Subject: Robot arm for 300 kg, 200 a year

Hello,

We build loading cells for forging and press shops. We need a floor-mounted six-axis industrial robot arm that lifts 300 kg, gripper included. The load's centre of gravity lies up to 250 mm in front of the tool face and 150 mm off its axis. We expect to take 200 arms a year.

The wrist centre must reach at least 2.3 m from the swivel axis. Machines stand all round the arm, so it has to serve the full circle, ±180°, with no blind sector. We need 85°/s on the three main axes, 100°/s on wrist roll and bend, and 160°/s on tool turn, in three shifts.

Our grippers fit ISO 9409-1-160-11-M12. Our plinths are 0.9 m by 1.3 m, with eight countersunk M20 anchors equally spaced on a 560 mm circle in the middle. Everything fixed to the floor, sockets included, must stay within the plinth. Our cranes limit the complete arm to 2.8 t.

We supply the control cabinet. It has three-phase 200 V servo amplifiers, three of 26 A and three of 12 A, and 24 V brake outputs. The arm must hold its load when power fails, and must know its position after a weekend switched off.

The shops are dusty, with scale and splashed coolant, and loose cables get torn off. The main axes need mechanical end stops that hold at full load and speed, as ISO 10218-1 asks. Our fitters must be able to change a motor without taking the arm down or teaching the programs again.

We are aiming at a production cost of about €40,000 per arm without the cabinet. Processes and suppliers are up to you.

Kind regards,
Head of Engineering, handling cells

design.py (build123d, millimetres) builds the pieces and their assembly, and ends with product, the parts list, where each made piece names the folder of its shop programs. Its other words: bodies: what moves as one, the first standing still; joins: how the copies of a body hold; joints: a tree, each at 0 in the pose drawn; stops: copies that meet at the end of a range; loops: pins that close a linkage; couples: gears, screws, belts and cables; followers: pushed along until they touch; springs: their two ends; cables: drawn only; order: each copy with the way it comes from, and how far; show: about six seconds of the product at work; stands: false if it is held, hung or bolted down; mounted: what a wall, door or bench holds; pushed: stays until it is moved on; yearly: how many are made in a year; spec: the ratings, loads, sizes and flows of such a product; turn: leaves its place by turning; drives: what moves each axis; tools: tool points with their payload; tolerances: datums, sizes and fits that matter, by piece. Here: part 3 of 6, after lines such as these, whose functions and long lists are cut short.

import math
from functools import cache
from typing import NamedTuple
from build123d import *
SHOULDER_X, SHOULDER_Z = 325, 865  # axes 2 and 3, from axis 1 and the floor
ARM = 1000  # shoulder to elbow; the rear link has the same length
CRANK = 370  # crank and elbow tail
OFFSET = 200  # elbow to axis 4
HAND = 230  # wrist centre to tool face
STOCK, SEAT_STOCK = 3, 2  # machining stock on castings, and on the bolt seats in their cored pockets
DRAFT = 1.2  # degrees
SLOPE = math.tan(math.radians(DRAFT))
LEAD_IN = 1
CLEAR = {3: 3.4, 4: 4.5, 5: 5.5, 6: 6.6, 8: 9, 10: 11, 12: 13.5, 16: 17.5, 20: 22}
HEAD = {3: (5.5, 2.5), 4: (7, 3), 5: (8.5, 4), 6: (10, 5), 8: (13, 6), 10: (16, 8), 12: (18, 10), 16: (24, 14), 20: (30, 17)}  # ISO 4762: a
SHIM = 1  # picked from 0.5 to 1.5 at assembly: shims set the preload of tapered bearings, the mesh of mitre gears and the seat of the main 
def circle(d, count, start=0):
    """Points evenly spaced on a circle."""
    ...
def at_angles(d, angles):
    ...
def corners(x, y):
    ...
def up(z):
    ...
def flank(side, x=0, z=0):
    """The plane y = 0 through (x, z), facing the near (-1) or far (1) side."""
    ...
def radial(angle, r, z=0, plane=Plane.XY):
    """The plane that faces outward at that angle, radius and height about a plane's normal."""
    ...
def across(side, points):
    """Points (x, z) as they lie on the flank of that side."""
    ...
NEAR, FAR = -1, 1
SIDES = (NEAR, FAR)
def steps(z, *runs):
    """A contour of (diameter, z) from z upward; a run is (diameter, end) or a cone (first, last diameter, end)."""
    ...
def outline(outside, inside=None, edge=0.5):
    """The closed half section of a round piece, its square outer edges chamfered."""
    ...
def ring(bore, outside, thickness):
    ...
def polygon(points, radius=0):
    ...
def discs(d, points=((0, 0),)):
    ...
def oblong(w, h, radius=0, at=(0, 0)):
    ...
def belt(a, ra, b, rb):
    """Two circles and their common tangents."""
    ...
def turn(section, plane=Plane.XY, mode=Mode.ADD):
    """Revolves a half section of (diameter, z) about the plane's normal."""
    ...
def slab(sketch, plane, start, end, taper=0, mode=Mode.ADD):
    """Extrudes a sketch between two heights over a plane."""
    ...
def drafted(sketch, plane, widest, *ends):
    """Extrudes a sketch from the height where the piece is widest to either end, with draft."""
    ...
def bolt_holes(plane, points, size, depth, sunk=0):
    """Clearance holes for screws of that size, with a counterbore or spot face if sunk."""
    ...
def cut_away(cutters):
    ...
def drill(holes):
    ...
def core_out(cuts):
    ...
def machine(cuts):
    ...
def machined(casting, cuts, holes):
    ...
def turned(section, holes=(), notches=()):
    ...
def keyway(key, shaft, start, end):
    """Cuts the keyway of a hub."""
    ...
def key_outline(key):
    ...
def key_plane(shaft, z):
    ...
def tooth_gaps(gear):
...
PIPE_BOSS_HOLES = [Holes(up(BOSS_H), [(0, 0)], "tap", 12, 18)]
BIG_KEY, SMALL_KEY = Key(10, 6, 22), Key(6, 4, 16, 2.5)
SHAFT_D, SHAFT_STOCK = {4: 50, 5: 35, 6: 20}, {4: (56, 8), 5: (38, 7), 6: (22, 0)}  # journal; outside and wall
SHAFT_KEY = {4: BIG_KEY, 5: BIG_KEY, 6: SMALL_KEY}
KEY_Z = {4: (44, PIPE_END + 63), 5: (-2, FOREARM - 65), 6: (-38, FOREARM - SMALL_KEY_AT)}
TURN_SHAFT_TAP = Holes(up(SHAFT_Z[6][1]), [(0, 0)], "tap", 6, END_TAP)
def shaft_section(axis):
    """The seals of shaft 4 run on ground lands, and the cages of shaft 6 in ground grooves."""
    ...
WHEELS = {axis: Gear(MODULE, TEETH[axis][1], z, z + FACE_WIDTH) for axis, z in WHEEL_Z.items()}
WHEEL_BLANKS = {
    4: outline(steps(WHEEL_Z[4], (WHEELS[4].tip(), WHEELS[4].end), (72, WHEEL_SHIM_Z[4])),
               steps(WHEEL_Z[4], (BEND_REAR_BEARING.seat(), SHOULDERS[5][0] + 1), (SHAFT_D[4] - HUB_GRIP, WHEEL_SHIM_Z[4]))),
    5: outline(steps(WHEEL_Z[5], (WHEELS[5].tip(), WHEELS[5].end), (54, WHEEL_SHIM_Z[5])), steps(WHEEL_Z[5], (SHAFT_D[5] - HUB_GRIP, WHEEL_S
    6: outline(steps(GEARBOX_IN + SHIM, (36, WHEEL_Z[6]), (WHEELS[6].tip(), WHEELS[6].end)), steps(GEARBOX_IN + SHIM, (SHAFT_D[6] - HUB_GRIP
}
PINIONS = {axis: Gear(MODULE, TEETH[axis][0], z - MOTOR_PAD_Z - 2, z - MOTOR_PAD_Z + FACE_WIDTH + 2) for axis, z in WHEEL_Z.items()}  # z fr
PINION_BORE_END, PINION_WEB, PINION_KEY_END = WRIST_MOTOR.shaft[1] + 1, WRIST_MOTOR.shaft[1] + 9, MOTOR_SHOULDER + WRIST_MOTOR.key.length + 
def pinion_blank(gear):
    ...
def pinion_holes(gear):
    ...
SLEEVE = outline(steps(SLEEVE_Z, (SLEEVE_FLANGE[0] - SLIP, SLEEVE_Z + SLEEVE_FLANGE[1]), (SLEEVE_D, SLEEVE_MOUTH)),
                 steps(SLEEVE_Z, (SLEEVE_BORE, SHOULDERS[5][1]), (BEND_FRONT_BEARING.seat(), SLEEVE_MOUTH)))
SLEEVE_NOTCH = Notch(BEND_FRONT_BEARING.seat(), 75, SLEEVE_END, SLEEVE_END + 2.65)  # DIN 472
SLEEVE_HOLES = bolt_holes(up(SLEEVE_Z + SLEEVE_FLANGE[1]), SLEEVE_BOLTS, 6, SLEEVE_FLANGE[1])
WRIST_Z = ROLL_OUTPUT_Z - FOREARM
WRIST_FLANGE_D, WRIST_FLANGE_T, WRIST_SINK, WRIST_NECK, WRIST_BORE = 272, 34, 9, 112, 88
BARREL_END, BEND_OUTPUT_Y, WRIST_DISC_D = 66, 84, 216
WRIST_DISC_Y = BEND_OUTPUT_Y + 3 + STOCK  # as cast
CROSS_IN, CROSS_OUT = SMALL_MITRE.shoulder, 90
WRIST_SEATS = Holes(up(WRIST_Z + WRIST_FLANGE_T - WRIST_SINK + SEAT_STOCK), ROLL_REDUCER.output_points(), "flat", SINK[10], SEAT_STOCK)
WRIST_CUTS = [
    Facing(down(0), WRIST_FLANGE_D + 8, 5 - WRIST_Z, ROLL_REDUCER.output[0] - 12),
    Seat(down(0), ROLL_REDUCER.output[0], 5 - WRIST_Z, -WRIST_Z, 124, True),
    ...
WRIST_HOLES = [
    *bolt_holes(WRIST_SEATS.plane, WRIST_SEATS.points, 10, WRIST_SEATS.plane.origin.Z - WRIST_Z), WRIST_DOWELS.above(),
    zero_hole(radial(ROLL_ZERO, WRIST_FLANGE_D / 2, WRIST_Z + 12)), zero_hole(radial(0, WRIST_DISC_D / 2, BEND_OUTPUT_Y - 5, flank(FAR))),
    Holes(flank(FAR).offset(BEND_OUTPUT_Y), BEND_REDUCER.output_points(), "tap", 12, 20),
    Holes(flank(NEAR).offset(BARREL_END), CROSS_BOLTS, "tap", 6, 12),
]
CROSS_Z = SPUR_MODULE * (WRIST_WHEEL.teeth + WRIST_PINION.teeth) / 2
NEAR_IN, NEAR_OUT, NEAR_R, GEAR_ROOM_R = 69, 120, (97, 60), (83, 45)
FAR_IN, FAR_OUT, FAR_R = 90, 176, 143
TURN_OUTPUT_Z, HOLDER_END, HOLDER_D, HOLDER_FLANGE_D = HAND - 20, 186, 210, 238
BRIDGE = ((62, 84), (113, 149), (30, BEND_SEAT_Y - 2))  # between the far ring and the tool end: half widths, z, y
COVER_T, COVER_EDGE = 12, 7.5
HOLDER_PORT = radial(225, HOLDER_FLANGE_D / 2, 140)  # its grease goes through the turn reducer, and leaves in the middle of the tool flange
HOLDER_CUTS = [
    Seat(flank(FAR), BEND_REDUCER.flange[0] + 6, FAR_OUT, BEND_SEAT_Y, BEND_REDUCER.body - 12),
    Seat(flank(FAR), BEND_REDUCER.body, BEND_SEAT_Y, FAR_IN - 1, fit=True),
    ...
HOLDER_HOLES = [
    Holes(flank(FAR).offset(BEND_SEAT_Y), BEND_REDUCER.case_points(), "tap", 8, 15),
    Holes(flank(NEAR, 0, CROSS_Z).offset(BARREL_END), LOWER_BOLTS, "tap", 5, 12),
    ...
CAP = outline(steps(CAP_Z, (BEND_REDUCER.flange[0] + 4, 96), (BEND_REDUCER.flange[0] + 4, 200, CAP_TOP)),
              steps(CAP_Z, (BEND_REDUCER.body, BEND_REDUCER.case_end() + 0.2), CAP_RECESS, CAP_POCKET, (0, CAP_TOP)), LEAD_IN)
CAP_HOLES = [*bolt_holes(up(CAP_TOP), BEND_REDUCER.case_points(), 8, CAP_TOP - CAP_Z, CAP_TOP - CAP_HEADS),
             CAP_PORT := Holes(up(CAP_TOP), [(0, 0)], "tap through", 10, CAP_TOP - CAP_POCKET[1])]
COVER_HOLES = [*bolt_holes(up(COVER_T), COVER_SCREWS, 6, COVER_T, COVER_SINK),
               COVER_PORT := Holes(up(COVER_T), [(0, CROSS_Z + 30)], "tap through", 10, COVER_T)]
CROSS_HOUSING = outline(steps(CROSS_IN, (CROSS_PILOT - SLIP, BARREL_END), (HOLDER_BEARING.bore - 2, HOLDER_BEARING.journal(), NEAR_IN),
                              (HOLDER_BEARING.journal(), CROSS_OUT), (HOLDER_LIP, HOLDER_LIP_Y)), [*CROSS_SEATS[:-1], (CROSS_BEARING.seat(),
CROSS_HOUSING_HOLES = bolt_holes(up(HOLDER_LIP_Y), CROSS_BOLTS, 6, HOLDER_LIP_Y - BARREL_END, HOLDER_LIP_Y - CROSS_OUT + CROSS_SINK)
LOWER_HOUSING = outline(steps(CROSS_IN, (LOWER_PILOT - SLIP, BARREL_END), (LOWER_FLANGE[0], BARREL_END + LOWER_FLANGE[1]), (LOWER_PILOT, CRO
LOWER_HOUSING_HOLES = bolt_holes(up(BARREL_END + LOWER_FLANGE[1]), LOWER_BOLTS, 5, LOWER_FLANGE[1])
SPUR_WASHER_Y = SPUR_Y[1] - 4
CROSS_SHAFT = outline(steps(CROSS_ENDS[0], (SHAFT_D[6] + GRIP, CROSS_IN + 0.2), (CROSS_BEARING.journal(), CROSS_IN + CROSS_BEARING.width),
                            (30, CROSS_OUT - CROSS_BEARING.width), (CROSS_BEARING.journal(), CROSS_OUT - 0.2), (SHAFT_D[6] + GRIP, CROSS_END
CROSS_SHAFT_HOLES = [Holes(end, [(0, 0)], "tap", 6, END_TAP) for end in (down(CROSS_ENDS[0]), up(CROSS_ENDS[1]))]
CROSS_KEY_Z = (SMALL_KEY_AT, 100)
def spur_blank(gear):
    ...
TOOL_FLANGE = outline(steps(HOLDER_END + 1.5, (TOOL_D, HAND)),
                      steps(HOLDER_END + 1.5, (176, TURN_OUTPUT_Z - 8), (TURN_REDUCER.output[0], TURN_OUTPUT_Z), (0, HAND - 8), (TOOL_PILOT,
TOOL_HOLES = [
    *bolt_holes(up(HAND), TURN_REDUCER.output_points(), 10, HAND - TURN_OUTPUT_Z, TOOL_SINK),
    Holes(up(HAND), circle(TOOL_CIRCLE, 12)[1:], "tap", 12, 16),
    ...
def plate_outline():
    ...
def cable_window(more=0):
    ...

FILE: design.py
def flat_cable(name, at, turned=False):
    """The section of one of the loop's cables, on edge or turned flat."""
    return oblong(*(BAND_T, BAND[name])[::-1 if turned else 1], BAND_T / 3, at)


def base_casting():
    underside, top, boss = PLATE_T + STOCK, DRUM_TOP + STOCK, COLLAR_Z + STOCK
    lean = SLOPE * (top - FOOT_TOP)
    with BuildSketch() as foot:
        add(plate_outline())
        add(oblong(2 * BOX_HALF, 2 * BOX_HALF + 4, 6, (BOX_BACK + BOX_HALF - 2, 0)))  # ledge of the connector box
    with BuildPart() as base:
        slab(foot.sketch, Plane.XY, underside, FOOT_TOP, DRAFT)
        for at in corners((PLATE - FOOT_PAD) / 2, (PLATE - FOOT_PAD) / 2):
            with BuildSketch() as pad:
                add(oblong(FOOT_PAD, FOOT_PAD, at=at))
                add(plate_outline(), mode=Mode.INTERSECT)
            slab(pad.sketch, Plane.XY, underside, PLATE_T - STOCK, DRAFT)
        turn([(DRUM_BORE - 2 * lean - 8, FOOT_TOP), (DRUM_D + 10, FOOT_TOP), (DRUM_D + lean, FOOT_TOP + 5), (DRUM_D - lean, top), (DRUM_BORE, top),
              (DRUM_BORE - 2 * lean, FOOT_TOP + 4)])
        turn([(0, FOOT_TOP), (COLLAR_D + 8, FOOT_TOP), (COLLAR_D - 6, FOOT_TOP + 8), (COLLAR_D - 8, boss), (0, boss)])
        turn([(0, PLATE_T), (COLLAR_PILOT - 10, PLATE_T), (COLLAR_PILOT - 6, boss + 1), (0, boss + 1)], mode=Mode.SUBTRACT)
        slab(cable_window(), Plane.YZ, -DRUM_D / 2 - 10, -DRUM_BORE / 2 + 30, mode=Mode.SUBTRACT)
    return base.part


def make_base():
    return machined(base_casting(), BASE_CUTS, BASE_HOLES)


def make_drum_liner():
    with BuildPart() as liner:
        turn(ring(*LINER))
        slab(Rot(0, 0, LOOP_CLAMP_ANGLE) * discs(CLEAR[6], [(LOOP_R[1] + x, y) for x, y in LOOP_CLAMP_SCREWS]), Plane.XY, 0, LINER[2], mode=Mode.SUBTRACT)
    return liner.part


def make_collar_shaft():
    return turned(COLLAR, COLLAR_HOLES)


def swivel_housing_casting():
    low, seat = DRUM_TOP - STOCK, SLEW_Z + STOCK
    with BuildPart() as housing:
        turn([(624, low - PILOT_H), (DRUM_PILOT + 2 * STOCK, low - PILOT_H), (DRUM_PILOT + 2 * STOCK + 1, low), (DRUM_D - 3, low), (DRUM_D, HOUSING_FLANGE_TOP),
              (NECK_D + 8, HOUSING_FLANGE_TOP), (NECK_D + 1, HOUSING_FLANGE_TOP + 4), (NECK_D - 2, NECK_TOP), (SLEW_D - 5, NECK_TOP), (SLEW_D - 8, seat),
              (549, seat), (548, HOUSING_FLANGE_TOP), (560, 250), (610, 232)])
        slab(oblong(60, STOP_BOSS[1], at=(30 - STOP_BOSS[0], 0)), Plane.XY, HOUSING_FLANGE_TOP, HOUSING_FLANGE_TOP - STOP_BOSS[2], DRAFT)
    return housing.part


def make_swivel_housing():
    return machined(swivel_housing_casting(), HOUSING_CUTS, HOUSING_HOLES)


def slew_race(gap):
    """The V of the raceway, with the rollers drawn as part of the inner ring."""
    middle = SLEW_Z + (SLEW_H + SLEW_STEP) / 2
    return [(SLEW_RACE + gap, middle - 10), (SLEW_RACE + 20 + gap, middle), (SLEW_RACE + gap, middle + 10)]


def make_slew_outer_ring():
    top = SLEW_Z + SLEW_H
    section = outline(steps(SLEW_Z, (SLEW_D, top)), [(SLEW_RACE + 0.1, SLEW_Z), *slew_race(0.1), (SLEW_RACE + 0.1, top)], LEAD_IN)
    return turned(section, bolt_holes(up(top), SLEW_OUTER_BOLTS, 12, SLEW_H, SLEW_SINK))


def make_slew_inner_ring():
    low = SLEW_Z + SLEW_STEP
    return turned(outline([(SLEW_RACE, low), *slew_race(0), (SLEW_RACE, TABLE_Z)], steps(low, (SLEW_BORE, TABLE_Z)), LEAD_IN), [SLEW_TAPS])


def cable_slot():
    """The way of the harness up through swivel plate and turret."""
    return Rot(0, 0, CABLE_SLOT_ANGLE) * oblong(*CABLE_SLOT, SLOT_CORNER, (CABLE_SLOT_R, 0))


def swivel_plate_casting():
    top, under, spigot, seat, foot = TABLE_TOP + STOCK, TABLE_Z - STOCK, TABLE_Z - PILOT_H, WELL_SEAT + STOCK, WELL_SEAT - WEB
    with BuildPart() as plate:
        turn([(MAIN_REDUCER.body - 8, foot + 3), (MAIN_REDUCER.body + 4, foot + 3), (MAIN_REDUCER.body + 4, foot), (WELL_D - 46, foot), (WELL_D - 5, foot + 24),
              (WELL_D, spigot - 6), (SLEW_BORE - 14, spigot), (SLEW_BORE + 6, spigot), (SLEW_BORE + 7, under), (SLEW_RACE - 2, under),
              (SLEW_RACE - 1, TABLE_Z + 2), (TABLE_D - 2, TABLE_Z + 2), (TABLE_D, top), (WELL_BORE + 4, top), (WELL_BORE - 2, seat + 6), (WELL_BORE - 14, seat),
              (MAIN_REDUCER.body - 6, seat)])
        slab(oblong(60, DOG_W, 3, (DOG_REACH - 30, 0)), Plane.XY, top, TABLE_Z + 2, DRAFT)
        slab(cable_slot(), Plane.XY, foot - 1, top + 1, mode=Mode.SUBTRACT)
    return plate.part


def make_swivel_plate():
    return machined(swivel_plate_casting(), TABLE_CUTS, TABLE_HOLES)


def make_loop_drum():
    d, wall, foot = LOOP_DRUM
    return turned(outline(steps(foot, (d, WELL_FOOT - SHEET)), steps(foot, (d - 2 * wall, WELL_FOOT - SHEET)), 0))


def make_drum_flange():
    return turned(ring(LOOP_DRUM[0] - 6, DRUM_FLANGE_D, SHEET), bolt_holes(up(SHEET), DRUM_SCREWS + DRUM_CLAMP_SCREWS, 6, SHEET))


def make_stop_plate():
    with BuildPart() as plate:
        slab(oblong(*STOP_PLATE, 15, STOP_PLATE_AT), Plane.XY, 0, STOP_T)
        slab(oblong(*STOP_SLOT), Plane.XY, 0, STOP_T, mode=Mode.SUBTRACT)
        drill(STOP_PLATE_HOLES)
    return plate.part


def make_stop_slider():
    with BuildPart() as slider:
        slab(oblong(*SLIDER), Plane.XY, -SLIDER_PLAY, TARGET_Z)
        slab(oblong(SLIDER[0], SLIDER_FLANGE[0]), Plane.XY, -SLIDER_PLAY, -SLIDER_PLAY - SLIDER_FLANGE[1])
        slab(oblong(*SLIDER_NOSE[:2], 2), Plane.XY, -SLIDER_PLAY, -SLIDER_NOSE[2])
        drill(SLIDER_HOLES)
    return slider.part


def make_crush_tube():
    d, wall, length = CRUSH_TUBE
    return turned(ring(d - 2 * wall, d, length))


def make_spring(spring, fitted):
    wire, d, _ = spring
    return turned(ring(d - 2 * wire, d, fitted))


def make_stop_target():
    with BuildPart() as target:
        slab(oblong(*TARGET[:2]), Plane.XY, 0, TARGET[2])
        drill(TARGET_HOLES)
    return target.part


def make_reducer_shim():
    return turned(ring(*REDUCER_SHIM, SHIM), bolt_holes(up(SHIM), MAIN_REDUCER.case_points(), 12, SHIM))


def bent(path, width, plane):
    """A strip of sheet whose outside follows a path of square bends, turning left; it is centred on the plane."""
    inward = lambda a, b: (Vector(b) - Vector(a)).normalized().rotate(Axis.Z, 90) * SHEET
    normals = [inward(a, b) for a, b in zip(path, path[1:])]
    inner = [Vector(p) + n for p, n in zip(path, [normals[0], *(a + b for a, b in zip(normals, normals[1:])), normals[-1]])]
    with BuildSketch() as strip:
        add(polygon(path + [(p.X, p.Y) for p in inner[::-1]]))
        for k in range(1, len(path) - 1):
            left = normals[k - 1].cross(normals[k]).Z > 0
            for point, radius in ((path[k], SHEET_R + SHEET * left), (inner[k], SHEET_R + SHEET * (not left))):
                fillet(strip.vertices().sort_by_distance(Vector(point))[0], radius)
    return slab(strip.sketch, plane, -width / 2, width / 2, mode=Mode.PRIVATE)

def make_connector_box():
    with BuildPart() as box:
        add(bent([(BOX_NOSE, BOX_HALF), (BOX_BACK, BOX_HALF), (BOX_BACK, -BOX_HALF), (BOX_NOSE, -BOX_HALF)], 2 * BOX_HIGH, Plane.XY))
        slab(polygon(BOX_WING), flank(NEAR), -BOX_HALF, BOX_HALF, mode=Mode.INTERSECT)
        across_box = Plane.YZ.offset(sum(BOX_FOOT_X) / 2)
        add(bent([(-BOX_HALF, FOOT_TOP + 10), (-BOX_HALF, FOOT_TOP), (BOX_FOOT - BOX_HALF, FOOT_TOP)], BOX_FOOT_X[1] - BOX_FOOT_X[0], across_box))
        add(bent([(BOX_HALF - BOX_FOOT, FOOT_TOP), (BOX_HALF, FOOT_TOP), (BOX_HALF, FOOT_TOP + 10)], BOX_FOOT_X[1] - BOX_FOOT_X[0], across_box))
        slab(discs(CLEAR[8], BOX_FEET), Plane.XY, FOOT_TOP, FOOT_TOP + SHEET, mode=Mode.SUBTRACT)
        slab(discs(CLEAR[6], BOX_SCREWS), flank(NEAR), -BOX_HALF, BOX_HALF, mode=Mode.SUBTRACT)
        for at in SOCKETS:
            slab(oblong(*SOCKET_WINDOW, 3, at), Plane.YZ, BOX_BACK, BOX_BACK + SHEET, mode=Mode.SUBTRACT)
        drill([SOCKET_NUTS])
    return box.part


def make_box_lid():
    with BuildPart() as lid:
        add(bent(LID_PATH, 2 * LID_HALF - 1, flank(NEAR)))
        fillet(lid.edges().filter_by(Axis.Z).group_by(Axis.X)[0], LID_CORNER)
        for y in (-LID_HALF, LID_HALF):
            slab(oblong(LID_TAB + 2 * SHEET, 2 * LID_RELIEF, at=(BOX_SCREWS[0][0], y)), Plane.XY, BOX_TOP - SHEET, BOX_TOP, mode=Mode.SUBTRACT)
        add(bent([(LID_HALF, LID_TAB_Z), (LID_HALF, BOX_TOP), (-LID_HALF, BOX_TOP), (-LID_HALF, LID_TAB_Z)], LID_TAB, Plane.YZ.offset(BOX_SCREWS[0][0])))
        slab(discs(SWITCH_D + 0.4, [(0, SWITCH_Z)]), Plane.YZ, BOX_STEP, BOX_STEP + SHEET, mode=Mode.SUBTRACT)
        slab(discs(GROMMET_D, [(GROMMET_X, 0)]), Plane.XY, BOX_TOP - SHEET, BOX_TOP, mode=Mode.SUBTRACT)
        drill(LID_NUTS)
    return lid.part


# ================================================================ turret
def cheek_outline():
    front, rear = tangent(CHEEK_TOE, 1), tangent(CHEEK_HEEL, -1)
    with BuildSketch() as cheek:
        add(discs(2 * CHEEK_R, [(SHOULDER_X, SHOULDER_Z)]))
        add(polygon([(CHEEK_HEEL, DISC_TOP), (CHEEK_TOE, DISC_TOP), front, rear]))
        add(polygon([(SHOULDER_X + x, SHOULDER_Z + z)
                     for x, z in ((CHEEK_PAD[0], 0), (CHEEK_PAD[1] + 8, 0), (CHEEK_PAD[1], CHEEK_TOP), (CHEEK_PAD[0], CHEEK_TOP))]))
        rise, crest, foot = CHEEK_CROWN
        sky = [(crest, rise), (foot, 0), (2 * CHEEK_R, 0), (2 * CHEEK_R, 100)]
        add(polygon([(SHOULDER_X + side * x, SHOULDER_Z + CHEEK_TOP + z) for side in SIDES for x, z in sky[::side]]), mode=Mode.SUBTRACT)
    return cheek.sketch


def cheek_pocket():
    """The hollow on the inner side of a cheek, under the reducer's ring."""
    front, rear = tangent(CHEEK_TOE, 1), tangent(CHEEK_HEEL, -1)
    with BuildSketch() as pocket:
        add(polygon([(CHEEK_HEEL + CHEEK_WALL + 1, DISC_TOP - 4), (CHEEK_TOE - CHEEK_WALL - 4, DISC_TOP - 4), (front[0] - CHEEK_WALL - 2, front[1]),
                     (rear[0] + CHEEK_WALL + 2, rear[1])]))
        add(discs(2 * CHEEK_R - 8, [(SHOULDER_X, SHOULDER_Z)]), mode=Mode.SUBTRACT)
    largest = pocket.faces().sort_by(SortBy.AREA)[-1]
    return largest.fillet_2d(10, largest.vertices().filter_by_position(Axis.Y, DISC_TOP + 1, SHOULDER_Z))


@cache
def cheek_body():
    """The near cheek, with its draft and its rounded outer edge."""
    with BuildPart() as cheek:
        slab(cheek_outline(), flank(NEAR), CHEEK_IN, CHEEK_OUT, DRAFT)
        rim = cheek.faces().sort_by(Axis.Y)[0].edges()
        fillet([e for e in rim if DISC_TOP + 10 < e.center().Z < SHOULDER_Z + CHEEK_TOP - 50 and e.center().X > SHOULDER_X], 18)
        drafted(discs(2 * EAR_R, [(SHOULDER_X, SHOULDER_Z + ANCHOR_Z)]), flank(NEAR), CHEEK_IN, EAR_OUT + STOCK)
        drafted(oblong(2 * EAR_R - 1, ANCHOR_Z - CHEEK_TOP + 8, at=(SHOULDER_X, SHOULDER_Z + (ANCHOR_Z + CHEEK_TOP - 8) / 2)), flank(NEAR), CHEEK_IN, EAR_NECK)
        slab(oblong(12, SCALE[1] + 6, at=(SHOULDER_X + CHEEK_R + SCALE_LAND - 6, SHOULDER_Z)), flank(NEAR), CHEEK_IN, CHEEK_IN + WEB, DRAFT)
        slab(cheek_pocket(), flank(NEAR), CHEEK_IN, CHEEK_OUT - CHEEK_WALL, DRAFT, Mode.SUBTRACT)
    return cheek.part


def turret_casting():
    under = TABLE_TOP - STOCK
    toe, sill = Vector(CHEEK_TOE, DISC_TOP), Vector(CHEEK_TOE + FRONT_SLOPE.X / FRONT_SLOPE.Z * (SILL - DISC_TOP), SILL)
    with BuildPart() as turret:
        add([cheek_body(), cheek_body().mirror(Plane.XZ)])
        slab(polygon([(p.X + x, p.Y) for p, x in ((toe, 0), (sill, 0), (sill, -CHEEK_WALL - 2), (toe, -CHEEK_WALL - 2))]), flank(NEAR), -CHEEK_IN, CHEEK_IN)
        turn([(DISC_BORE + 1, under - PILOT_H), (TURRET_PILOT + 6, under - PILOT_H), (TURRET_PILOT + 7, under), (DISC_SOLE - 1, under), (DISC_SOLE, DISC_FOOT),
              (DISC_D, DISC_FOOT), (DISC_D - 1.5, DISC_TOP - 4), (DISC_D - 8, DISC_TOP), (DISC_BORE + 10, DISC_TOP), (DISC_BORE + 1.5, DISC_TOP - 5),
              (DISC_BORE, DISC_FOOT)])
        for side in SIDES:  # the soles of the cheeks close the gap to the disc
            slab(oblong(CHEEK_TOE - CHEEK_HEEL - 8, 8, at=((CHEEK_TOE + CHEEK_HEEL) / 2, DISC_TOP)), flank(NEAR), side * (CHEEK_OUT - CHEEK_WALL),
                 side * (CHEEK_OUT - 4))
        slab(oblong(JUNCTION[0], JUNCTION[1] + 8, 8, (0, -4)), JUNCTION_FACE, CHEEK_OUT - 4, JUNCTION_Y, DRAFT)
        back, crown = -JUNCTION[0] / 2 - 3, JUNCTION[1] / 2 + JUNCTION_BLEND + 5  # a web backs the box where it overhangs the cheek
        drafted(polygon([(back, -50), (back + 14, -50), (back + 52, crown), (back, crown)], 5), JUNCTION_FACE, CHEEK_IN, CHEEK_OUT - 3)
        loft([JUNCTION_FACE.offset(CHEEK_OUT + y) * oblong(JUNCTION[0] - 4 + more, JUNCTION[1] + 4 + more, 6 + more, (more / 2, more / 2 - 4))
              for y, more in ((-4, JUNCTION_BLEND + 4), (JUNCTION_BLEND / 3, JUNCTION_BLEND / 2), (3 * JUNCTION_BLEND, 0))], ruled=True)
        slab(oblong(*JUNCTION_ROOM), JUNCTION_FACE, JUNCTION_Y, CHEEK_OUT, DRAFT, Mode.SUBTRACT)
        slab(oblong(*HARNESS_WINDOW, 8, TERMINALS_AT), JUNCTION_FACE, CHEEK_OUT - CHEEK_WALL - 1, CHEEK_OUT + 1, -DRAFT, Mode.SUBTRACT)
        for end in (under - PILOT_H - 1, DISC_TOP + 1):
            slab(cable_slot(), Plane.XY, DISC_FOOT, end, -DRAFT, Mode.SUBTRACT)
        slab(discs(FAR_LEAD_HOLE[2]), flank(FAR, *FAR_LEAD_HOLE[:2]), CHEEK_OUT, CHEEK_OUT - CHEEK_WALL - 1, DRAFT, Mode.SUBTRACT)
        for side in SIDES:
            slab(discs(MAIN_REDUCER.flange[0] + 11), flank(side, SHOULDER_X, SHOULDER_Z), CHEEK_OUT, CHEEK_IN + WEB + STOCK, DRAFT, Mode.SUBTRACT)
        slab(discs(TURRET_SEATS.d + 3, TURRET_BOLTS), TURRET_SEATS.plane, TURRET_SINK - SEAT_STOCK, 0, DRAFT, Mode.SUBTRACT)
        core_out(TURRET_CUTS)
    return turret.part


def make_turret():
    return machined(turret_casting(), TURRET_CUTS, [TURRET_GRID, *TURRET_HOLES, TURRET_SEATS])


def motor_base_casting():
    low, recess, top = MAIN_REDUCER.flange[2] - STOCK, MAIN_REDUCER.case_end() + 0.2 - STOCK, MOTOR_FACE + STOCK
    pocket = MOTOR_FACE - MOTOR_PILOT_H - 2 + STOCK
    with BuildPart() as base:
        turn([(MAIN_REDUCER.body - 6, low), (MAIN_REDUCER.flange[0] - 2, low), (MAIN_REDUCER.flange[0] - 4, MOTOR_BASE_FLANGE + 1),
              (322, MOTOR_BASE_FLANGE + 1), (308, MOTOR_FACE - 12),
              (268, MOTOR_FACE - 12), (262, top), (MAIN_MOTOR.pilot - 6, top), (MAIN_MOTOR.pilot - 7, pocket), (MOTOR_SEAL[1] - 6, pocket),
              (MOTOR_SEAL[1] - 7, MOTOR_SEAL_Z + STOCK),
              (62, MOTOR_SEAL_Z + STOCK), (61, MOTOR_BASE_FLANGE), (294, MOTOR_BASE_FLANGE), (300, recess), (MAIN_REDUCER.body - 7, recess)])
    return base.part


def make_motor_base():
    return machined(motor_base_casting(), MOTOR_BASE_CUTS, MOTOR_BASE_HOLES)


def flat_plate(size, radius, thickness, screws, screw):
    with BuildPart() as plate:
        slab(oblong(*size, radius), Plane.XY, 0, thickness)
        slab(discs(CLEAR[screw], screws), Plane.XY, 0, thickness, mode=Mode.SUBTRACT)
    return plate.part


def make_junction_cover():
    return flat_plate(JUNCTION_COVER, 8, SHEET, JUNCTION_SCREWS, 6)


def make_junction_gasket():
    with BuildPart() as gasket:
        add(flat_plate(JUNCTION_COVER, 8, GASKET_T, JUNCTION_SCREWS, 6))
        slab(oblong(*JUNCTION_ROOM), Plane.XY, 0, GASKET_T, mode=Mode.SUBTRACT)
    return gasket.part


def make_name_plate():
    return flat_plate(NAME_PLATE, 5, NAME_PLATE_T, NAME_SCREWS, 4)


def make_scale_plate():
    with BuildPart() as plate:
        add(flat_plate(SCALE, 3, NAME_PLATE_T, SCALE_SCREWS, 4))
        slab(discs(SCALE_WINDOW), Plane.XY, 0, NAME_PLATE_T, mode=Mode.SUBTRACT)
        with BuildSketch(up(NAME_PLATE_T)):
            with Locations(*SCALE_TICKS):
                Rectangle(*SCALE_TICK[:2])
        extrude(amount=-SCALE_TICK[2], mode=Mode.SUBTRACT)
    return plate.part


def make_lead_guard():
    """Its front ends under the motor, so that it goes on from outside."""
    (middle, wall, foot), (low, front, high) = LEAD_GUARD_X, LEAD_GUARD_Z
    path = [(-foot, CHEEK_OUT), (-wall, CHEEK_OUT), (-wall, LEAD_GUARD_Y), (wall, LEAD_GUARD_Y), (wall, CHEEK_OUT), (foot, CHEEK_OUT)]
    with BuildPart() as guard:
        add(bent([(middle + x, y) for x, y in path], high - low, up((low + high) / 2)))
        slab(oblong(100, 300, at=(middle + wall + 40, (CHEEK_OUT + LEAD_GUARD_Y) / 2)), Plane.XY, front, high + 1, mode=Mode.SUBTRACT)
        slab(discs(CLEAR[8], LEAD_GUARD_TAPS.points), LEAD_GUARD_TAPS.plane, 0, SHEET, mode=Mode.SUBTRACT)
    return guard.part


def make_battery_board():
    with BuildPart() as board:
        slab(oblong(*BOARD), Plane.XY, 0, BOARD_T)
        slab(discs(3.2, BOARD_HOLES), Plane.XY, 0, BOARD_T, mode=Mode.SUBTRACT)
        slab(discs(2.6, [(x + u, y + v) for x, y in CELLS for u, v in CELL_PEGS]), Plane.XY, 0, BOARD_T, mode=Mode.SUBTRACT)
    return board.part


def make_stopper_block():
    with BuildPart() as block:
        slab(oblong(*STOPPER[:2]), Plane.XY, 0, STOPPER[2])
        drill(STOPPER_HOLES)
    return block.part


# ================================================================ lower arm, crank, counterweight, link
def arm_section(z, rear, front, half, corner):
    lean = SLOPE * half
    with BuildSketch() as section:
        add(polygon([(front, 0), (front - lean, half), (rear + lean, half), (rear, 0), (rear + lean, -half), (front - lean, -half)]))
        fillet([v for v in section.vertices() if abs(v.Y) > 1], corner)
    return Pos(0, 0, z) * section.face()


def hub_section(core):
    """A shoulder hub about its flank's normal: drum, flange and the rim that laps over the reducer. core: the boss in its middle."""
    face, lip = OUTPUT_Y + PILOT_H + STOCK, MAIN_REDUCER.body + 9
    return [(0, core[1]), (core[0], core[1]), (core[0] + 4, HUB_WEB - 8), (core[0] + 20, HUB_WEB), (2 * HUB_R - 56, HUB_WEB), (2 * HUB_R - 40, HUB_WEB - 8),
            (2 * HUB_R - 36, HUB_GAP),
            (2 * (HUB_R - SLOPE * (HUB_DRUM - HUB_GAP)), HUB_GAP), (2 * HUB_R, HUB_DRUM), (2 * HUB_R + 40, RIM_IN - 12), (2 * RIM_R - 6, RIM_IN),
            (2 * RIM_R, RIM_IN + 3), (2 * RIM_R - 1.2, RIM_OUT - 3), (2 * RIM_R - 6, RIM_OUT), (lip + 1.2, RIM_OUT), (lip, face), (0, face)]


def scoop_axis():
    foot, top = Vector(SCOOP_FOOT[0], 0, SCOOP_FOOT[1]), Vector(SCOOP_TOP[0], 0, SCOOP_TOP[1])
    return Plane(foot, x_dir=(0, 1, 0), z_dir=top - foot)


def scoop(grown):
    slab(discs(2 * (SCOOP_R + grown)), scoop_axis(), -90, 330, mode=Mode.SUBTRACT)


def arm_reliefs(grown):
    """Cuts the ways of forearm, elbow tail and crank out of the arm; grown by a wall, out of its hollow."""
    g = grown
    slab(oblong(SHELF_L + 2 * g, 2 * FORK_IN + 8 * g), SHELF, -1.5 * g, 2 * BUFFER[1], mode=Mode.SUBTRACT)
    slab(polygon([(-300, 222 - 2.3 * g), (20 + 0.6 * g, CREST - g), (300, CREST - g), (300, 1300), (-300, 1300)]), flank(NEAR), -FORK_IN - 4 * g,
         FORK_IN + 4 * g, mode=Mode.SUBTRACT)
    scoop(g)
    slab(polygon([(110 + g, 110 + 0.5 * g), (-200, 385 + 1.35 * g), (-200, 0), (110 + g, 0)]), flank(NEAR), -HUB_GAP - g, 200, mode=Mode.SUBTRACT)
    slab(discs(2 * (HUB_R + 8 + g)), flank(NEAR), -HUB_GAP - g, 200, mode=Mode.SUBTRACT)
    turn([(0, HUB_WEB + 8 - g), (2 * (HUB_R + 8 + g), HUB_WEB + 8 - g), (2 * (RIM_R + 8 + g), RIM_IN - 8 - g), (2 * (RIM_R + 8 + g), 200), (0, 200)],
         flank(NEAR), Mode.SUBTRACT)


def arm_hollow(wall=ARM_WALL):
    """What lies so far inside the lower arm's box."""
    with BuildPart() as hollow:
        loft([arm_section(z, rear + wall, front - wall, min(half, FORK_IN + ARM_WALL - 2) - wall, 12) for z, rear, front, half in ARM_ROWS[:-1]])
        arm_reliefs(wall)
        slab(discs(2 * (RIM_R - 30 + wall)), flank(FAR), -200, 200, mode=Mode.SUBTRACT)
    return hollow.solids().sort_by(SortBy.VOLUME)[-1]


def support_notch(side):
    slab(discs(24, across(side, at_angles(2 * SUPPORT_R, [180 + SUPPORT_ANGLE]))), flank(side), RIM_OUT, RIM_IN - 8, DRAFT, Mode.SUBTRACT)


def hub_notch(side, angle):
    *ends, depth = HUB_NOTCH
    notch = polygon(across(side, [(-x, s * z) for s in SIDES for x, z in ends[::s]]), 6)
    slab(notch, Plane(Rot(0, angle, 0) * flank(side).location), 0, depth, DRAFT, Mode.SUBTRACT)


@cache
def arm_skin():
    """The lower arm's box before anything is cut from it."""
    with BuildPart() as skin:
        loft([arm_section(*row, ARM_CORNER) for row in ARM_ROWS])
    return skin.part


def lower_arm_casting():
    with BuildSketch() as crown:
        add(oblong(400, 300, at=(0, ARM + 150)))
        add(discs(2 * FORK_R + 2, [(0, ARM + 0.5)]), mode=Mode.SUBTRACT)
    with BuildPart() as arm:
        add(arm_skin())
        slab(crown.sketch, flank(NEAR), -200, 200, mode=Mode.SUBTRACT)
        arm_reliefs(0)
        slab(discs(2 * HUB_R - 10), flank(FAR), 0, 200, mode=Mode.SUBTRACT)
        slab(discs(2 * RIM_R - 30), flank(FAR), RIM_IN - 2, 200, mode=Mode.SUBTRACT)
        turn(hub_section((170, HUB_GAP - STOCK)), flank(FAR))
        slab(oblong(30, 26, at=(5, 0)), ARM_PORT, -HUB_R + 80, -10)
        for side in SIDES:
            slab(discs(160), flank(side, 0, ARM), FORK_OUT - 12, FORK_OUT + STOCK, DRAFT)
            slab(discs(V_RING_LAND), flank(side, 0, ARM), FORK_IN, FORK_IN - STOCK, DRAFT)
        add(arm_hollow(), mode=Mode.SUBTRACT)
        for seat in LINK_BUFFER_SEATS + SHELF_SEATS:
            slab(discs(LINK_BUFFER[0] + 6), seat, -40, 0)
        slab(oblong(CABLE_CLAMP[0] + 4, CABLE_CLAMP[1] + 6, 4), ARM_CLAMP, -12, 0)
        slab(discs(ARM_CABLE_D[0], [ARM_CABLE_IN]), Plane.YZ, -140, -90, mode=Mode.SUBTRACT)
        slab(discs(ARM_CABLE_D[1], [ARM_CABLE_OUT]), Plane.XY, 660, CREST + 10, mode=Mode.SUBTRACT)
        slab(oblong(152, 56, 27), radial(90, SCOOP_R, 160, scoop_axis()), -6, ARM_WALL + 6, mode=Mode.SUBTRACT)  # blunts the hole's edges
        slab(discs(CENTRE_BEARING.outside - 11), flank(FAR), 0, OUTPUT_Y + 20, mode=Mode.SUBTRACT)
        support_notch(FAR)
        hub_notch(FAR, 0)
        core_out(ARM_CUTS)
    return arm.part


def make_lower_arm():
    return machined(lower_arm_casting(), ARM_CUTS + FORK_FACES, ARM_HOLES)


def link_way():
    """Cuts the notch in which the rear link lies at its least angle to the crank."""
    way = Pos(-CRANK, 0) * Rot(0, 0, 180 - LINK_ANGLES[0] + LINK_WAY[1]) * oblong(ARM / 2, 200, at=(ARM / 4, LINK_SHANK[0] / 2 + 4 - 100))
    slab(way, flank(NEAR), -LINK_WAY[0], LINK_WAY[0], mode=Mode.SUBTRACT)


def crank_casting():
    tail = oblong(-CRANK - TAIL_X - TAIL_T / 2, TAIL_Z[1] - TAIL_Z[0], at=((TAIL_X + TAIL_T / 2 - CRANK) / 2, sum(TAIL_Z) / 2))
    plate = oblong(TAIL_T + STOCK + 2 * TAIL_SWELL, TAIL_Z[1] - TAIL_Z[0] + 2 * TAIL_SWELL, 4, (TAIL_X + (TAIL_T - STOCK) / 2, sum(TAIL_Z) / 2))
    with BuildSketch() as lever:
        add(polygon([(0, LEVER_R), *LEVER_BACK, (LEVER_END, TAIL_Z[1]), (LEVER_END, TAIL_Z[0]), LEVER_BELLY, (0, -LEVER_R)]))
        fillet(lever.vertices().sort_by(Axis.X)[2:-2], LEVER_ROUND)
    with BuildPart() as crank:
        drafted(lever.sketch, flank(NEAR), CRANK_PARTING, JAW_IN - LEVER_BLEND, CRANK_OUT)
        slab(oblong(-2 * (TAIL_X + TAIL_T - 2), 2 * JAW_IN, LEVER_BLEND), Plane.XY, -RIM_R, RIM_R, mode=Mode.SUBTRACT)
        slab(discs(2 * HUB_R - 20), flank(NEAR), JAW_IN, CRANK_OUT, mode=Mode.SUBTRACT)
        turn(hub_section((150, HUB_GAP)), flank(NEAR))
        slab(discs(LINK_PIN_FLANGE[0] + 11), flank(NEAR, -CRANK, 0), CRANK_OUT, JAW_OUT + STOCK, DRAFT, Mode.SUBTRACT)
        for jaw in (discs(2 * JAW_R, [(-CRANK, 0)]), tail):
            drafted(jaw, flank(NEAR), -CRANK_PARTING, -JAW_IN, -JAW_OUT)
        drafted(discs(LINK_PIN_FLANGE[0] + 2), flank(FAR, -CRANK, 0), JAW_OUT, JAW_OUT + STOCK)
        for side in SIDES:
            drafted(plate, flank(NEAR), side * CRANK_PARTING, 0, side * TAIL_HALF)
        link_way()
        support_notch(NEAR)
        hub_notch(NEAR, LINK_ANGLES[1] + LINK_WAY[1] - 90)
        core_out(CRANK_CUTS)
    return crank.part


def make_crank():
    return machined(crank_casting(), CRANK_CUTS, [*CRANK_HOLES, TAIL_SEATS])


def counterweight_casting():
    with BuildPart() as slot:
        slab(oblong(*WEIGHT_SLOT, 11), WEIGHT_SLOT_FLOOR, 0, 200)
        fillet(slot.faces().sort_by(Axis(WEIGHT_SLOT_FLOOR.origin, WEIGHT_SLOT_FLOOR.z_dir))[0].edges(), 8)
    with BuildPart() as weight:
        for side in SIDES:
            slab(polygon(WEIGHT_OUTLINE, 20), flank(NEAR), 0, side * WEIGHT_HALF, DRAFT)
        fillet([e for face in (weight.faces().sort_by(Axis.Y)[k] for k in (0, -1)) for e in face.edges()], 7)
        for side in SIDES:
            for stem, start, end in WEIGHT_STEMS:
                slab(polygon(stem, 8), flank(NEAR), side * start, side * end)
        slab(discs(WEIGHT_BOSS[0] + 12, WEIGHT_EYES), WEIGHT_TOP, -10, WEIGHT_BOSS[1], 25)
        slab(oblong(600, 2 * WEIGHT_SOLE_HALF, at=(-700, 0)), WEIGHT_SOLE, 0, 60, mode=Mode.SUBTRACT)
        slab(oblong(600, 3 * WEIGHT_HALF, at=(-700, 0)), WEIGHT_SOLE, WEIGHT_END_DROP, 60, mode=Mode.SUBTRACT)
        slab(discs(WEIGHT_SCOOP_D, WEIGHT_SCOOPS), WEIGHT_SCOOP, *WEIGHT_SCOOP_Z, mode=Mode.SUBTRACT)
        cut_away([slot.part])
        link_way()
    return weight.part


def make_counterweight():
    return machined(counterweight_casting(), WEIGHT_CUTS, WEIGHT_HOLES)


def rear_link_casting():
    with BuildPart() as link:
        for side in SIDES:
            slab(discs(2 * JAW_R, [(0, 0), (0, ARM)]), flank(side), 0, LINK_EYE + STOCK, DRAFT)
            slab(oblong(LINK_SHANK[0], ARM, at=(0, ARM / 2)), flank(side), 0, LINK_SHANK[1] / 2, 4 * DRAFT)
            slab(oblong(LINK_SHANK[0] - 26, ARM - 220, 12, (0, ARM / 2)), flank(side), LINK_SHANK[1] / 2, LINK_WEB / 2, 6 * DRAFT, Mode.SUBTRACT)
        slab(discs(LINK_BEARING.outside - 9, [(0, 0), (0, ARM)]), flank(FAR), -60, 60, mode=Mode.SUBTRACT)
        core_out(LINK_CUTS)
    return link.part


def make_rear_link():
    return machined(rear_link_casting(), LINK_CUTS, LINK_HOLES + LINK_PORTS)


def make_centre_shaft():
    return turned(CENTRE_SHAFT, CENTRE_SHAFT_HOLES)


def make_centre_plate():
    return turned(CENTRE_PLATE, CENTRE_PLATE_HOLES)


def make_link_pin():
    return turned(LINK_PIN, LINK_PIN_HOLES)


def make_link_sleeve():
    return turned(LINK_SLEEVE, LINK_SLEEVE_HOLES)


def make_elbow_pin():
    return turned(ELBOW_PIN, ELBOW_PIN_HOLES)


def make_elbow_shim():
    return turned(ring(*ELBOW_SHIM, SHIM), bolt_holes(up(SHIM), ELBOW_BOLTS, 10, SHIM))

def make_seal_ring():
    return turned(SEAL_RING)


# ================================================================ balancers
def make_balancer_pin():
    return turned(BALANCER_PIN, BALANCER_PIN_HOLES)


def make_pivot_washer():
    return turned(PIVOT_WASHER, PIVOT_WASHER_HOLES)


def balancer_foot_casting():
    with BuildSketch() as eye:
        Circle(FOOT_EYE[0])
        add(polygon([(-FOOT_EYE[0], 0), (FOOT_EYE[0], 0), (FOOT_EYE[0] + 3, FOOT_Z), (-FOOT_EYE[0] - 3, FOOT_Z)]))
    with BuildPart() as foot:
        turn([(0, FOOT_Z), (FOOT_D - 1, FOOT_Z), (FOOT_D, FOOT_FACE + STOCK), (0, FOOT_FACE + STOCK)])
        slab(eye.sketch, flank(FAR), -FOOT_EYE[1], FOOT_EYE[1])
        turn([(0, FOOT_POCKET_Z), (36, FOOT_POCKET_Z), (42, FOOT_FACE + STOCK), (0, FOOT_FACE + STOCK)], mode=Mode.SUBTRACT)  # room for the piston bolt
        core_out(FOOT_CUTS)
    return foot.part


def make_balancer_foot():
    return machined(balancer_foot_casting(), FOOT_CUTS, FOOT_HOLES)


def make_balancer_tube():
    return turned(BARREL)


def make_balancer_flange():
    return turned(BARREL_FLANGE, BARREL_FLANGE_HOLES)


def make_balancer_head():
    return turned(BARREL_HEAD, BARREL_HEAD_HOLES)


def make_balancer_piston():
    return turned(PISTON, PISTON_VENTS, [PISTON_NOTCH])


def make_balancer_rod():
    return turned(outline(steps(ROD_Z, (ROD_D, REST - ROD_END_NECK)), edge=0), ROD_HOLES)


def make_rod_end():
    with BuildSketch() as eye:
        add(polygon([corner[:2] for corner in ROD_END]))
        for *at, radius in ROD_END:
            if radius:
                fillet(eye.vertices().sort_by_distance(Vector(at))[0], radius)
    with BuildPart() as end:
        slab(eye.sketch, flank(NEAR), -ROD_END_T / 2, ROD_END_T / 2)
        machine(ROD_END_CUTS)
        drill(ROD_END_HOLES)
    return end.part


def make_rod_guard():
    (width, high), back, reach = GUARD, GUARD_Y + SHEET, GUARD_Y - GUARD_FOOT[1]
    with BuildPart() as guard:
        add(bent([(reach, HEAD_TOP), (back, HEAD_TOP), (back, GUARD_WING_Z)], GUARD_FOOT[0], Plane.YZ))
        add(bent([(width / 2, reach), (width / 2, back), (-width / 2, back), (-width / 2, reach)], HEAD_TOP + high - GUARD_WING_Z,
                 up((HEAD_TOP + high + GUARD_WING_Z) / 2)))
        slab(discs(CLEAR[6], GUARD_SCREWS), Plane.XY, HEAD_TOP, HEAD_TOP + SHEET, mode=Mode.SUBTRACT)
    return guard.part


# ================================================================ elbow frame and forearm
def gearbox_room():
    with BuildPart() as room:
        turn([(0, GEARBOX_IN), (170, GEARBOX_IN), (GEARBOX_BORE - 6, GEARBOX_IN + 7), (GEARBOX_BORE - 13, GEARBOX_FRONT + 10), (0, GEARBOX_FRONT + 10)], ROLL_AXIS)
        for axis in MOTOR_AT:
            end = MOTOR_PAD_Z + max(PINIONS[axis].end, PINION_WEB + 8) + 6
            turn([(0, MOTOR_PAD_Z - 10), (98, MOTOR_PAD_Z - 10), (98 - 2 * SLOPE * (end - MOTOR_PAD_Z), end - 4), (86, end), (0, end)], Plane(ROLL_AXIS.location * Pos(*MOTOR_AT[axis], 0)))
        loft([ROLL_AXIS.offset(z) * oblong(high, wide, 40, (-92, 0)) for z, high, wide in ((GEARBOX_IN + 1, 110, 190), (-30, 108, 180), (20, 86, 100))],
             ruled=True)
    return room.part


def ridged(high, wide, radius, x):
    """A rounded section that is drafted to either side from its middle."""
    lean = SLOPE * wide / 2
    with BuildSketch() as section:
        add(polygon([(x + s * (high / 2 - lean * abs(k)), s * k * wide / 2) for s in SIDES for k in (-1, 0, 1)]))
        fillet([v for v in section.vertices() if abs(v.Y) > 1], radius)
    return section.sketch


def lobe_section(size, radius, x, y):
    """The section of a motor's lobe: drafted outward from the barrel, and round at its outer end."""
    root, tip = math.copysign(JAW_IN + 2, y), y + math.copysign(size / 2, y)
    lean = SLOPE * abs(tip - root)
    with BuildSketch() as section:
        add(polygon([(x - size / 2, root), (x + size / 2, root), (x + size / 2 - lean, tip), (x - size / 2 + lean, tip)]))
        fillet([v for v in section.vertices() if abs(v.Y - tip) < 1], radius)
        fillet([v for v in section.vertices() if abs(v.Y - root) < 1], 8)
    return section.sketch


def elbow_frame_casting():
    rear, room = MOTOR_PAD_Z - STOCK, gearbox_room()
    with BuildSketch() as side_plate:
        add(polygon([(0, -FRAME_SOLE), (0, 80), (MOTOR_PAD_Z, 84), (-CRANK, 42), (-CRANK, -FRAME_SOLE)]))
        add(discs(2 * JAW_R, [(-CRANK, 0)]))
    back, (tip, under, low, high) = MOTOR_PAD_Z + 2, HEEL
    with BuildSketch() as leg:
        add(polygon([(-66, 0), (LUG_R - 2, 0), (GEARBOX_FRONT - 14, 150), (back, 150), (back, high), (tip, low), (tip, under), (-LUG_R - 3, under)]))
        fillet(leg.vertices().sort_by_distance((back, high))[0], HEEL_BLEND)
    with BuildPart() as frame:
        turn([(0, rear), (196, rear), (204, rear + 4), (212, 20), (PIPE_FLANGE_D - 24, 58), (PIPE_FLANGE_D - 4, 72), (PIPE_FLANGE_D, 76),
              (PIPE_FLANGE_D, GEARBOX_FRONT + STOCK), (0, GEARBOX_FRONT + STOCK)], ROLL_AXIS)
        for x, y in (MOTOR_AT[4], MOTOR_AT[5]):
            sections = ((rear, LOBE - 6, 24, 1), (rear + 22, LOBE - 6, 24, 1), (rear + 34, LOBE - 16, 50, 1), (LOBE_END - 22, LOBE - 20, 56, 1),
                        (LOBE_END + 6, 84, 38, 0.8))
            loft([ROLL_AXIS.offset(z) * lobe_section(size, radius, x * near, y * near) for z, size, radius, near in sections], ruled=True)
        sections = ((rear, 156, CROWN, 66, -106), (rear + 36, 156, CROWN, 66, -106), (0, 140, 200, 62, -108), (LOBE_END - 22, 122, 140, 56, -106),
                    (LOBE_END + 6, 84, 90, 38, -88))
        loft([ROLL_AXIS.offset(z) * ridged(high, wide, radius, x) for z, high, wide, radius, x in sections], ruled=True)
        loft([up(z) * ridged(w, h, 16, -20)
              for z, w, h in ((OFFSET + 120, 76, 112), (OFFSET + GEARBOX_TOP - 24, 86, 132), (OFFSET + GEARBOX_TOP, 86, 132))], ruled=True)
        wide, high, start, end = EYE_RIB
        top = FRAME_EYE.origin.Z - SLOPE * (start + FRAME_EYE.origin.Y)
        drafted(oblong(wide, high, 2, (FRAME_EYE.origin.X, top - high / 2)), flank(NEAR), start, end)
        for side in SIDES:
            widest = side * FRAME_WIDEST
            drafted(side_plate.sketch, flank(NEAR), widest, side * JAW_IN, side * JAW_OUT)
            for face in (JAW_IN, JAW_OUT):
                slab(oblong(*FRAME_WINDOW, 10, SPLITTER_AT), flank(NEAR), widest, side * face, -DRAFT, Mode.SUBTRACT)
            drafted(leg.sketch, flank(NEAR), widest, side * JAW_IN, side * LEG_OUT)
            drafted(oblong(SHOE[0], SHOE[2], 3, (SHOE_AT[0], SHOE[2] / 2 - FRAME_SOLE)), flank(NEAR), widest, widest - SHOE[1] / 2, widest + SHOE[1] / 2)
            drafted(discs(2 * LUG_R), flank(side), FRAME_WIDEST, JAW_IN, LUG_OUT + STOCK)
            drafted(discs(LINK_PIN_FLANGE[0] + 2), flank(side, -CRANK, 0), JAW_OUT, JAW_OUT + STOCK)
        add(room, mode=Mode.SUBTRACT)
        slab(discs(ELBOW_CAP[0] - 2 * STOCK - 1), flank(FAR), -LUG_OUT - 10, LUG_OUT + 10, mode=Mode.SUBTRACT)
        core_out(FRAME_CUTS)
    return frame.part


def make_elbow_frame():
    return machined(elbow_frame_casting(), FRAME_CUTS, FRAME_HOLES)


def make_pipe_flange():
    return machined(turned(PIPE_FLANGE_BLANK), PIPE_FLANGE_CUTS, PIPE_FLANGE_HOLES)


def make_forearm_pipe():
    return turned(outline(steps(PIPE_Z, (PIPE_D, PIPE_END)), steps(PIPE_Z, (PIPE_BORE, PIPE_END)), 0), PIPE_HOLES)


def make_pipe_bell():
    return machined(turned(BELL_BLANK), BELL_CUTS, [*BELL_SPOTS, *BELL_HOLES, BELL_CLAMPS, BELL_CLAMPS._replace(d=BELL_CLAMP_SINK, depth=6)])


def make_pipe_boss():
    return turned(PIPE_BOSS, PIPE_BOSS_HOLES)


def geared(blank, gear, key, shaft, keyed, holes=()):
    with BuildPart() as wheel:
        turn(blank)
        slab(tooth_gaps(gear), Plane.XY, gear.start, gear.end, mode=Mode.SUBTRACT)
        keyway(key, shaft, *keyed)
        drill(holes)
    return wheel.part


def extent(section):
    return min(z for _, z in section), max(z for _, z in section)


def make_motor_pinion(axis):
    gear = PINIONS[axis]
    return geared(pinion_blank(gear), gear, WRIST_MOTOR.key, WRIST_MOTOR.shaft[0], (MOTOR_SHOULDER, PINION_KEY_END), pinion_holes(gear))


def make_shaft_wheel(axis):
    return geared(WHEEL_BLANKS[axis], WHEELS[axis], SHAFT_KEY[axis], SHAFT_D[axis], extent(WHEEL_BLANKS[axis]))


def keyed_shaft(section, key, d, keys, holes=()):
    with BuildPart() as shaft:
        add(turned(section, holes))
        for z in keys:
            slab(key_outline(key), key_plane(d, z), -key.depth, 1, mode=Mode.SUBTRACT)
    return shaft.part


def make_drive_shaft(axis):
    return keyed_shaft(shaft_section(axis), SHAFT_KEY[axis], SHAFT_D[axis], KEY_Z[axis], [TURN_SHAFT_TAP] * (axis == 6))


def make_pinion_sleeve():
    return turned(SLEEVE, SLEEVE_HOLES, [SLEEVE_NOTCH])


# ================================================================ wrist
def wrist_room():
    with BuildPart() as room:
        turn([(0, WRIST_Z - 30), (132, WRIST_Z - 30), (132, WRIST_Z + 20), (WRIST_BORE + 8, WRIST_Z + 50), (WRIST_BORE, WRIST_Z + 80), (WRIST_BORE, 0), (0, 0)])
        turn([(0, -45), (70, -45), (92, -34), (92, 100), (0, 100)], flank(FAR))
    return room.part


def wrist_body_casting():
    lip, top, room = WRIST_Z - 5 - STOCK, WRIST_Z + WRIST_FLANGE_T, wrist_room()
    with BuildPart() as body:
        turn([(0, lip), (WRIST_FLANGE_D, lip), (WRIST_FLANGE_D, top - 3), (WRIST_FLANGE_D - 6, top), (196, top), (186, top + 4), (176, top + 10),
              (156, top + 17), (134, top + 27), (120, top + 42), (WRIST_NECK + 2, top + 70), (WRIST_NECK, 0), (0, 0)])
        turn([(0, -BARREL_END - STOCK), (WRIST_NECK, -BARREL_END - STOCK), (118, -BARREL_END + 3), (120, 0), (128, 24), (152, 46), (WRIST_DISC_D - 18, 66),
              (WRIST_DISC_D, 72), (WRIST_DISC_D, WRIST_DISC_Y), (0, WRIST_DISC_Y)], flank(FAR))
        add(room, mode=Mode.SUBTRACT)
        slab(discs(WRIST_SEATS.d + 2.5, WRIST_SEATS.points), WRIST_SEATS.plane, WRIST_SINK, 0, DRAFT, Mode.SUBTRACT)
        core_out(WRIST_CUTS)
    return body.part


def make_wrist_body():
    return machined(wrist_body_casting(), WRIST_CUTS, [*WRIST_HOLES, WRIST_SEATS])


def gear_room():
    return belt((0, 0), GEAR_ROOM_R[0], (0, CROSS_Z), GEAR_ROOM_R[1])


def near_cheek():
    return belt((0, 0), NEAR_R[0], (0, CROSS_Z), NEAR_R[1])


def holder_gap():
    """The room between the holder's cheeks, which widens from the parting."""
    reach = FAR_R + 10
    lean = SLOPE * reach
    gap = [(0, -NEAR_IN), (reach, -NEAR_IN - lean), (reach, FAR_IN + lean), (0, FAR_IN), (-reach, FAR_IN + lean), (-reach, -NEAR_IN - lean)]
    return slab(polygon(gap), Plane.XY, -HAND, HAND, mode=Mode.PRIVATE)


def cross_room():
    """The room of the second pair of small mitre gears, and its way to the turn reducer."""
    with BuildPart() as room:
        turn([(0, -CROSS_IN), (58, -CROSS_IN), (58, 6), (34, 24), (0, 26)], flank(FAR, 0, CROSS_Z))
        slab(discs(55), Plane.XY, CROSS_Z, HOLDER_END)
    return room.part


def wrist_holder_casting():
    gap, room = holder_gap(), cross_room()
    (narrow, wide), (low, high), (start, end) = BRIDGE
    with BuildPart() as bridge:
        drafted(oblong(end - start, high - low, 2, ((start + end) / 2, (low + high) / 2)), Plane.YZ, 0, -wide, wide)
        slab(polygon([(-narrow, low), (narrow, low), (wide, high), (-wide, high)]), flank(FAR), start, end, mode=Mode.INTERSECT)
    with BuildPart() as holder:
        turn([(0, FAR_IN), (WRIST_DISC_D + 8, FAR_IN), (WRIST_DISC_D + 16, FAR_IN + 3), (WRIST_DISC_D + 30, FAR_IN + 10), (2 * FAR_R - 10, 118),
              (2 * FAR_R, 130), (2 * FAR_R, FAR_OUT - 4), (2 * FAR_R - 8, FAR_OUT), (0, FAR_OUT)], flank(FAR))
        slab(near_cheek(), flank(NEAR), NEAR_IN, NEAR_OUT + STOCK)
        add(gap, mode=Mode.SUBTRACT)
        turn([(0, 107), (150, 112), (HOLDER_FLANGE_D - 8, 136), (HOLDER_FLANGE_D, 140), (HOLDER_FLANGE_D, 150), (HOLDER_FLANGE_D - 4, 153), (HOLDER_D, 155),
              (HOLDER_D, HOLDER_END + STOCK), (0, HOLDER_END + STOCK)])
        add(bridge.part)
        turn([(0, -NEAR_IN - 3), (100, -NEAR_IN - 3), (92, -54), (72, -46), (72, 10), (44, 34), (0, 36)], flank(FAR, 0, CROSS_Z))
        with BuildSketch(HOLDER_PORT):
            Circle(11)
        with BuildSketch(HOLDER_PORT.offset(-22)):
            Ellipse(12, 36)
        loft()
        slab(gear_room(), flank(NEAR), NEAR_OUT + STOCK, CROSS_OUT + 1, DRAFT, Mode.SUBTRACT)
        add(room, mode=Mode.SUBTRACT)
        core_out(HOLDER_CUTS)
    return holder.part


def make_wrist_holder():
    return machined(wrist_holder_casting(), HOLDER_CUTS, HOLDER_HOLES)


def make_wrist_cap():
    return turned(CAP, CAP_HOLES)


def make_wrist_cover():
    with BuildPart() as cover:
        extrude(near_cheek(), COVER_T)
        drill(COVER_HOLES)
    return cover.part


def make_bearing_housing():
    return turned(CROSS_HOUSING, CROSS_HOUSING_HOLES)


def make_lower_housing():
    return turned(LOWER_HOUSING, LOWER_HOUSING_HOLES)


def make_cross_shaft():
    return keyed_shaft(CROSS_SHAFT, SMALL_KEY, SHAFT_D[6], CROSS_KEY_Z, CROSS_SHAFT_HOLES)


def make_wrist_gear(gear):
    return geared(spur_blank(gear), gear, SMALL_KEY, SHAFT_D[6], (CROSS_OUT, SPUR_WASHER_Y))


def make_tool_flange():
    return turned(TOOL_FLANGE, TOOL_HOLES)


# ================================================================ bought pieces
def hexagon(across_flats):
    return polygon(circle(across_flats / math.cos(math.pi / 6), 6))


@cache
def make_screw(d, length):
    """ISO 4762."""
    head, key = HEAD[d]
    with BuildPart() as screw:
        turn([(0, -length), (0.9 * d, -length), (d, 0.05 * d - length), (d, 0), (head, 0), (head, 0.9 * d), (0.88 * head, d), (0, d)])
        slab(hexagon(key), Plane.XY, 0.45 * d, d, mode=Mode.SUBTRACT)
    return screw.part


def make_clinch_nut(size):
    hole, body, high = CLINCH[size]
    return turned(outline(steps(-0.9, (hole, 0), (body, high)), steps(-0.9, (size, high)), 0))


def make_shim(name):
    bore, outside = SHIMS[name]
    return turned(ring(bore + 0.2, outside, SHIM))
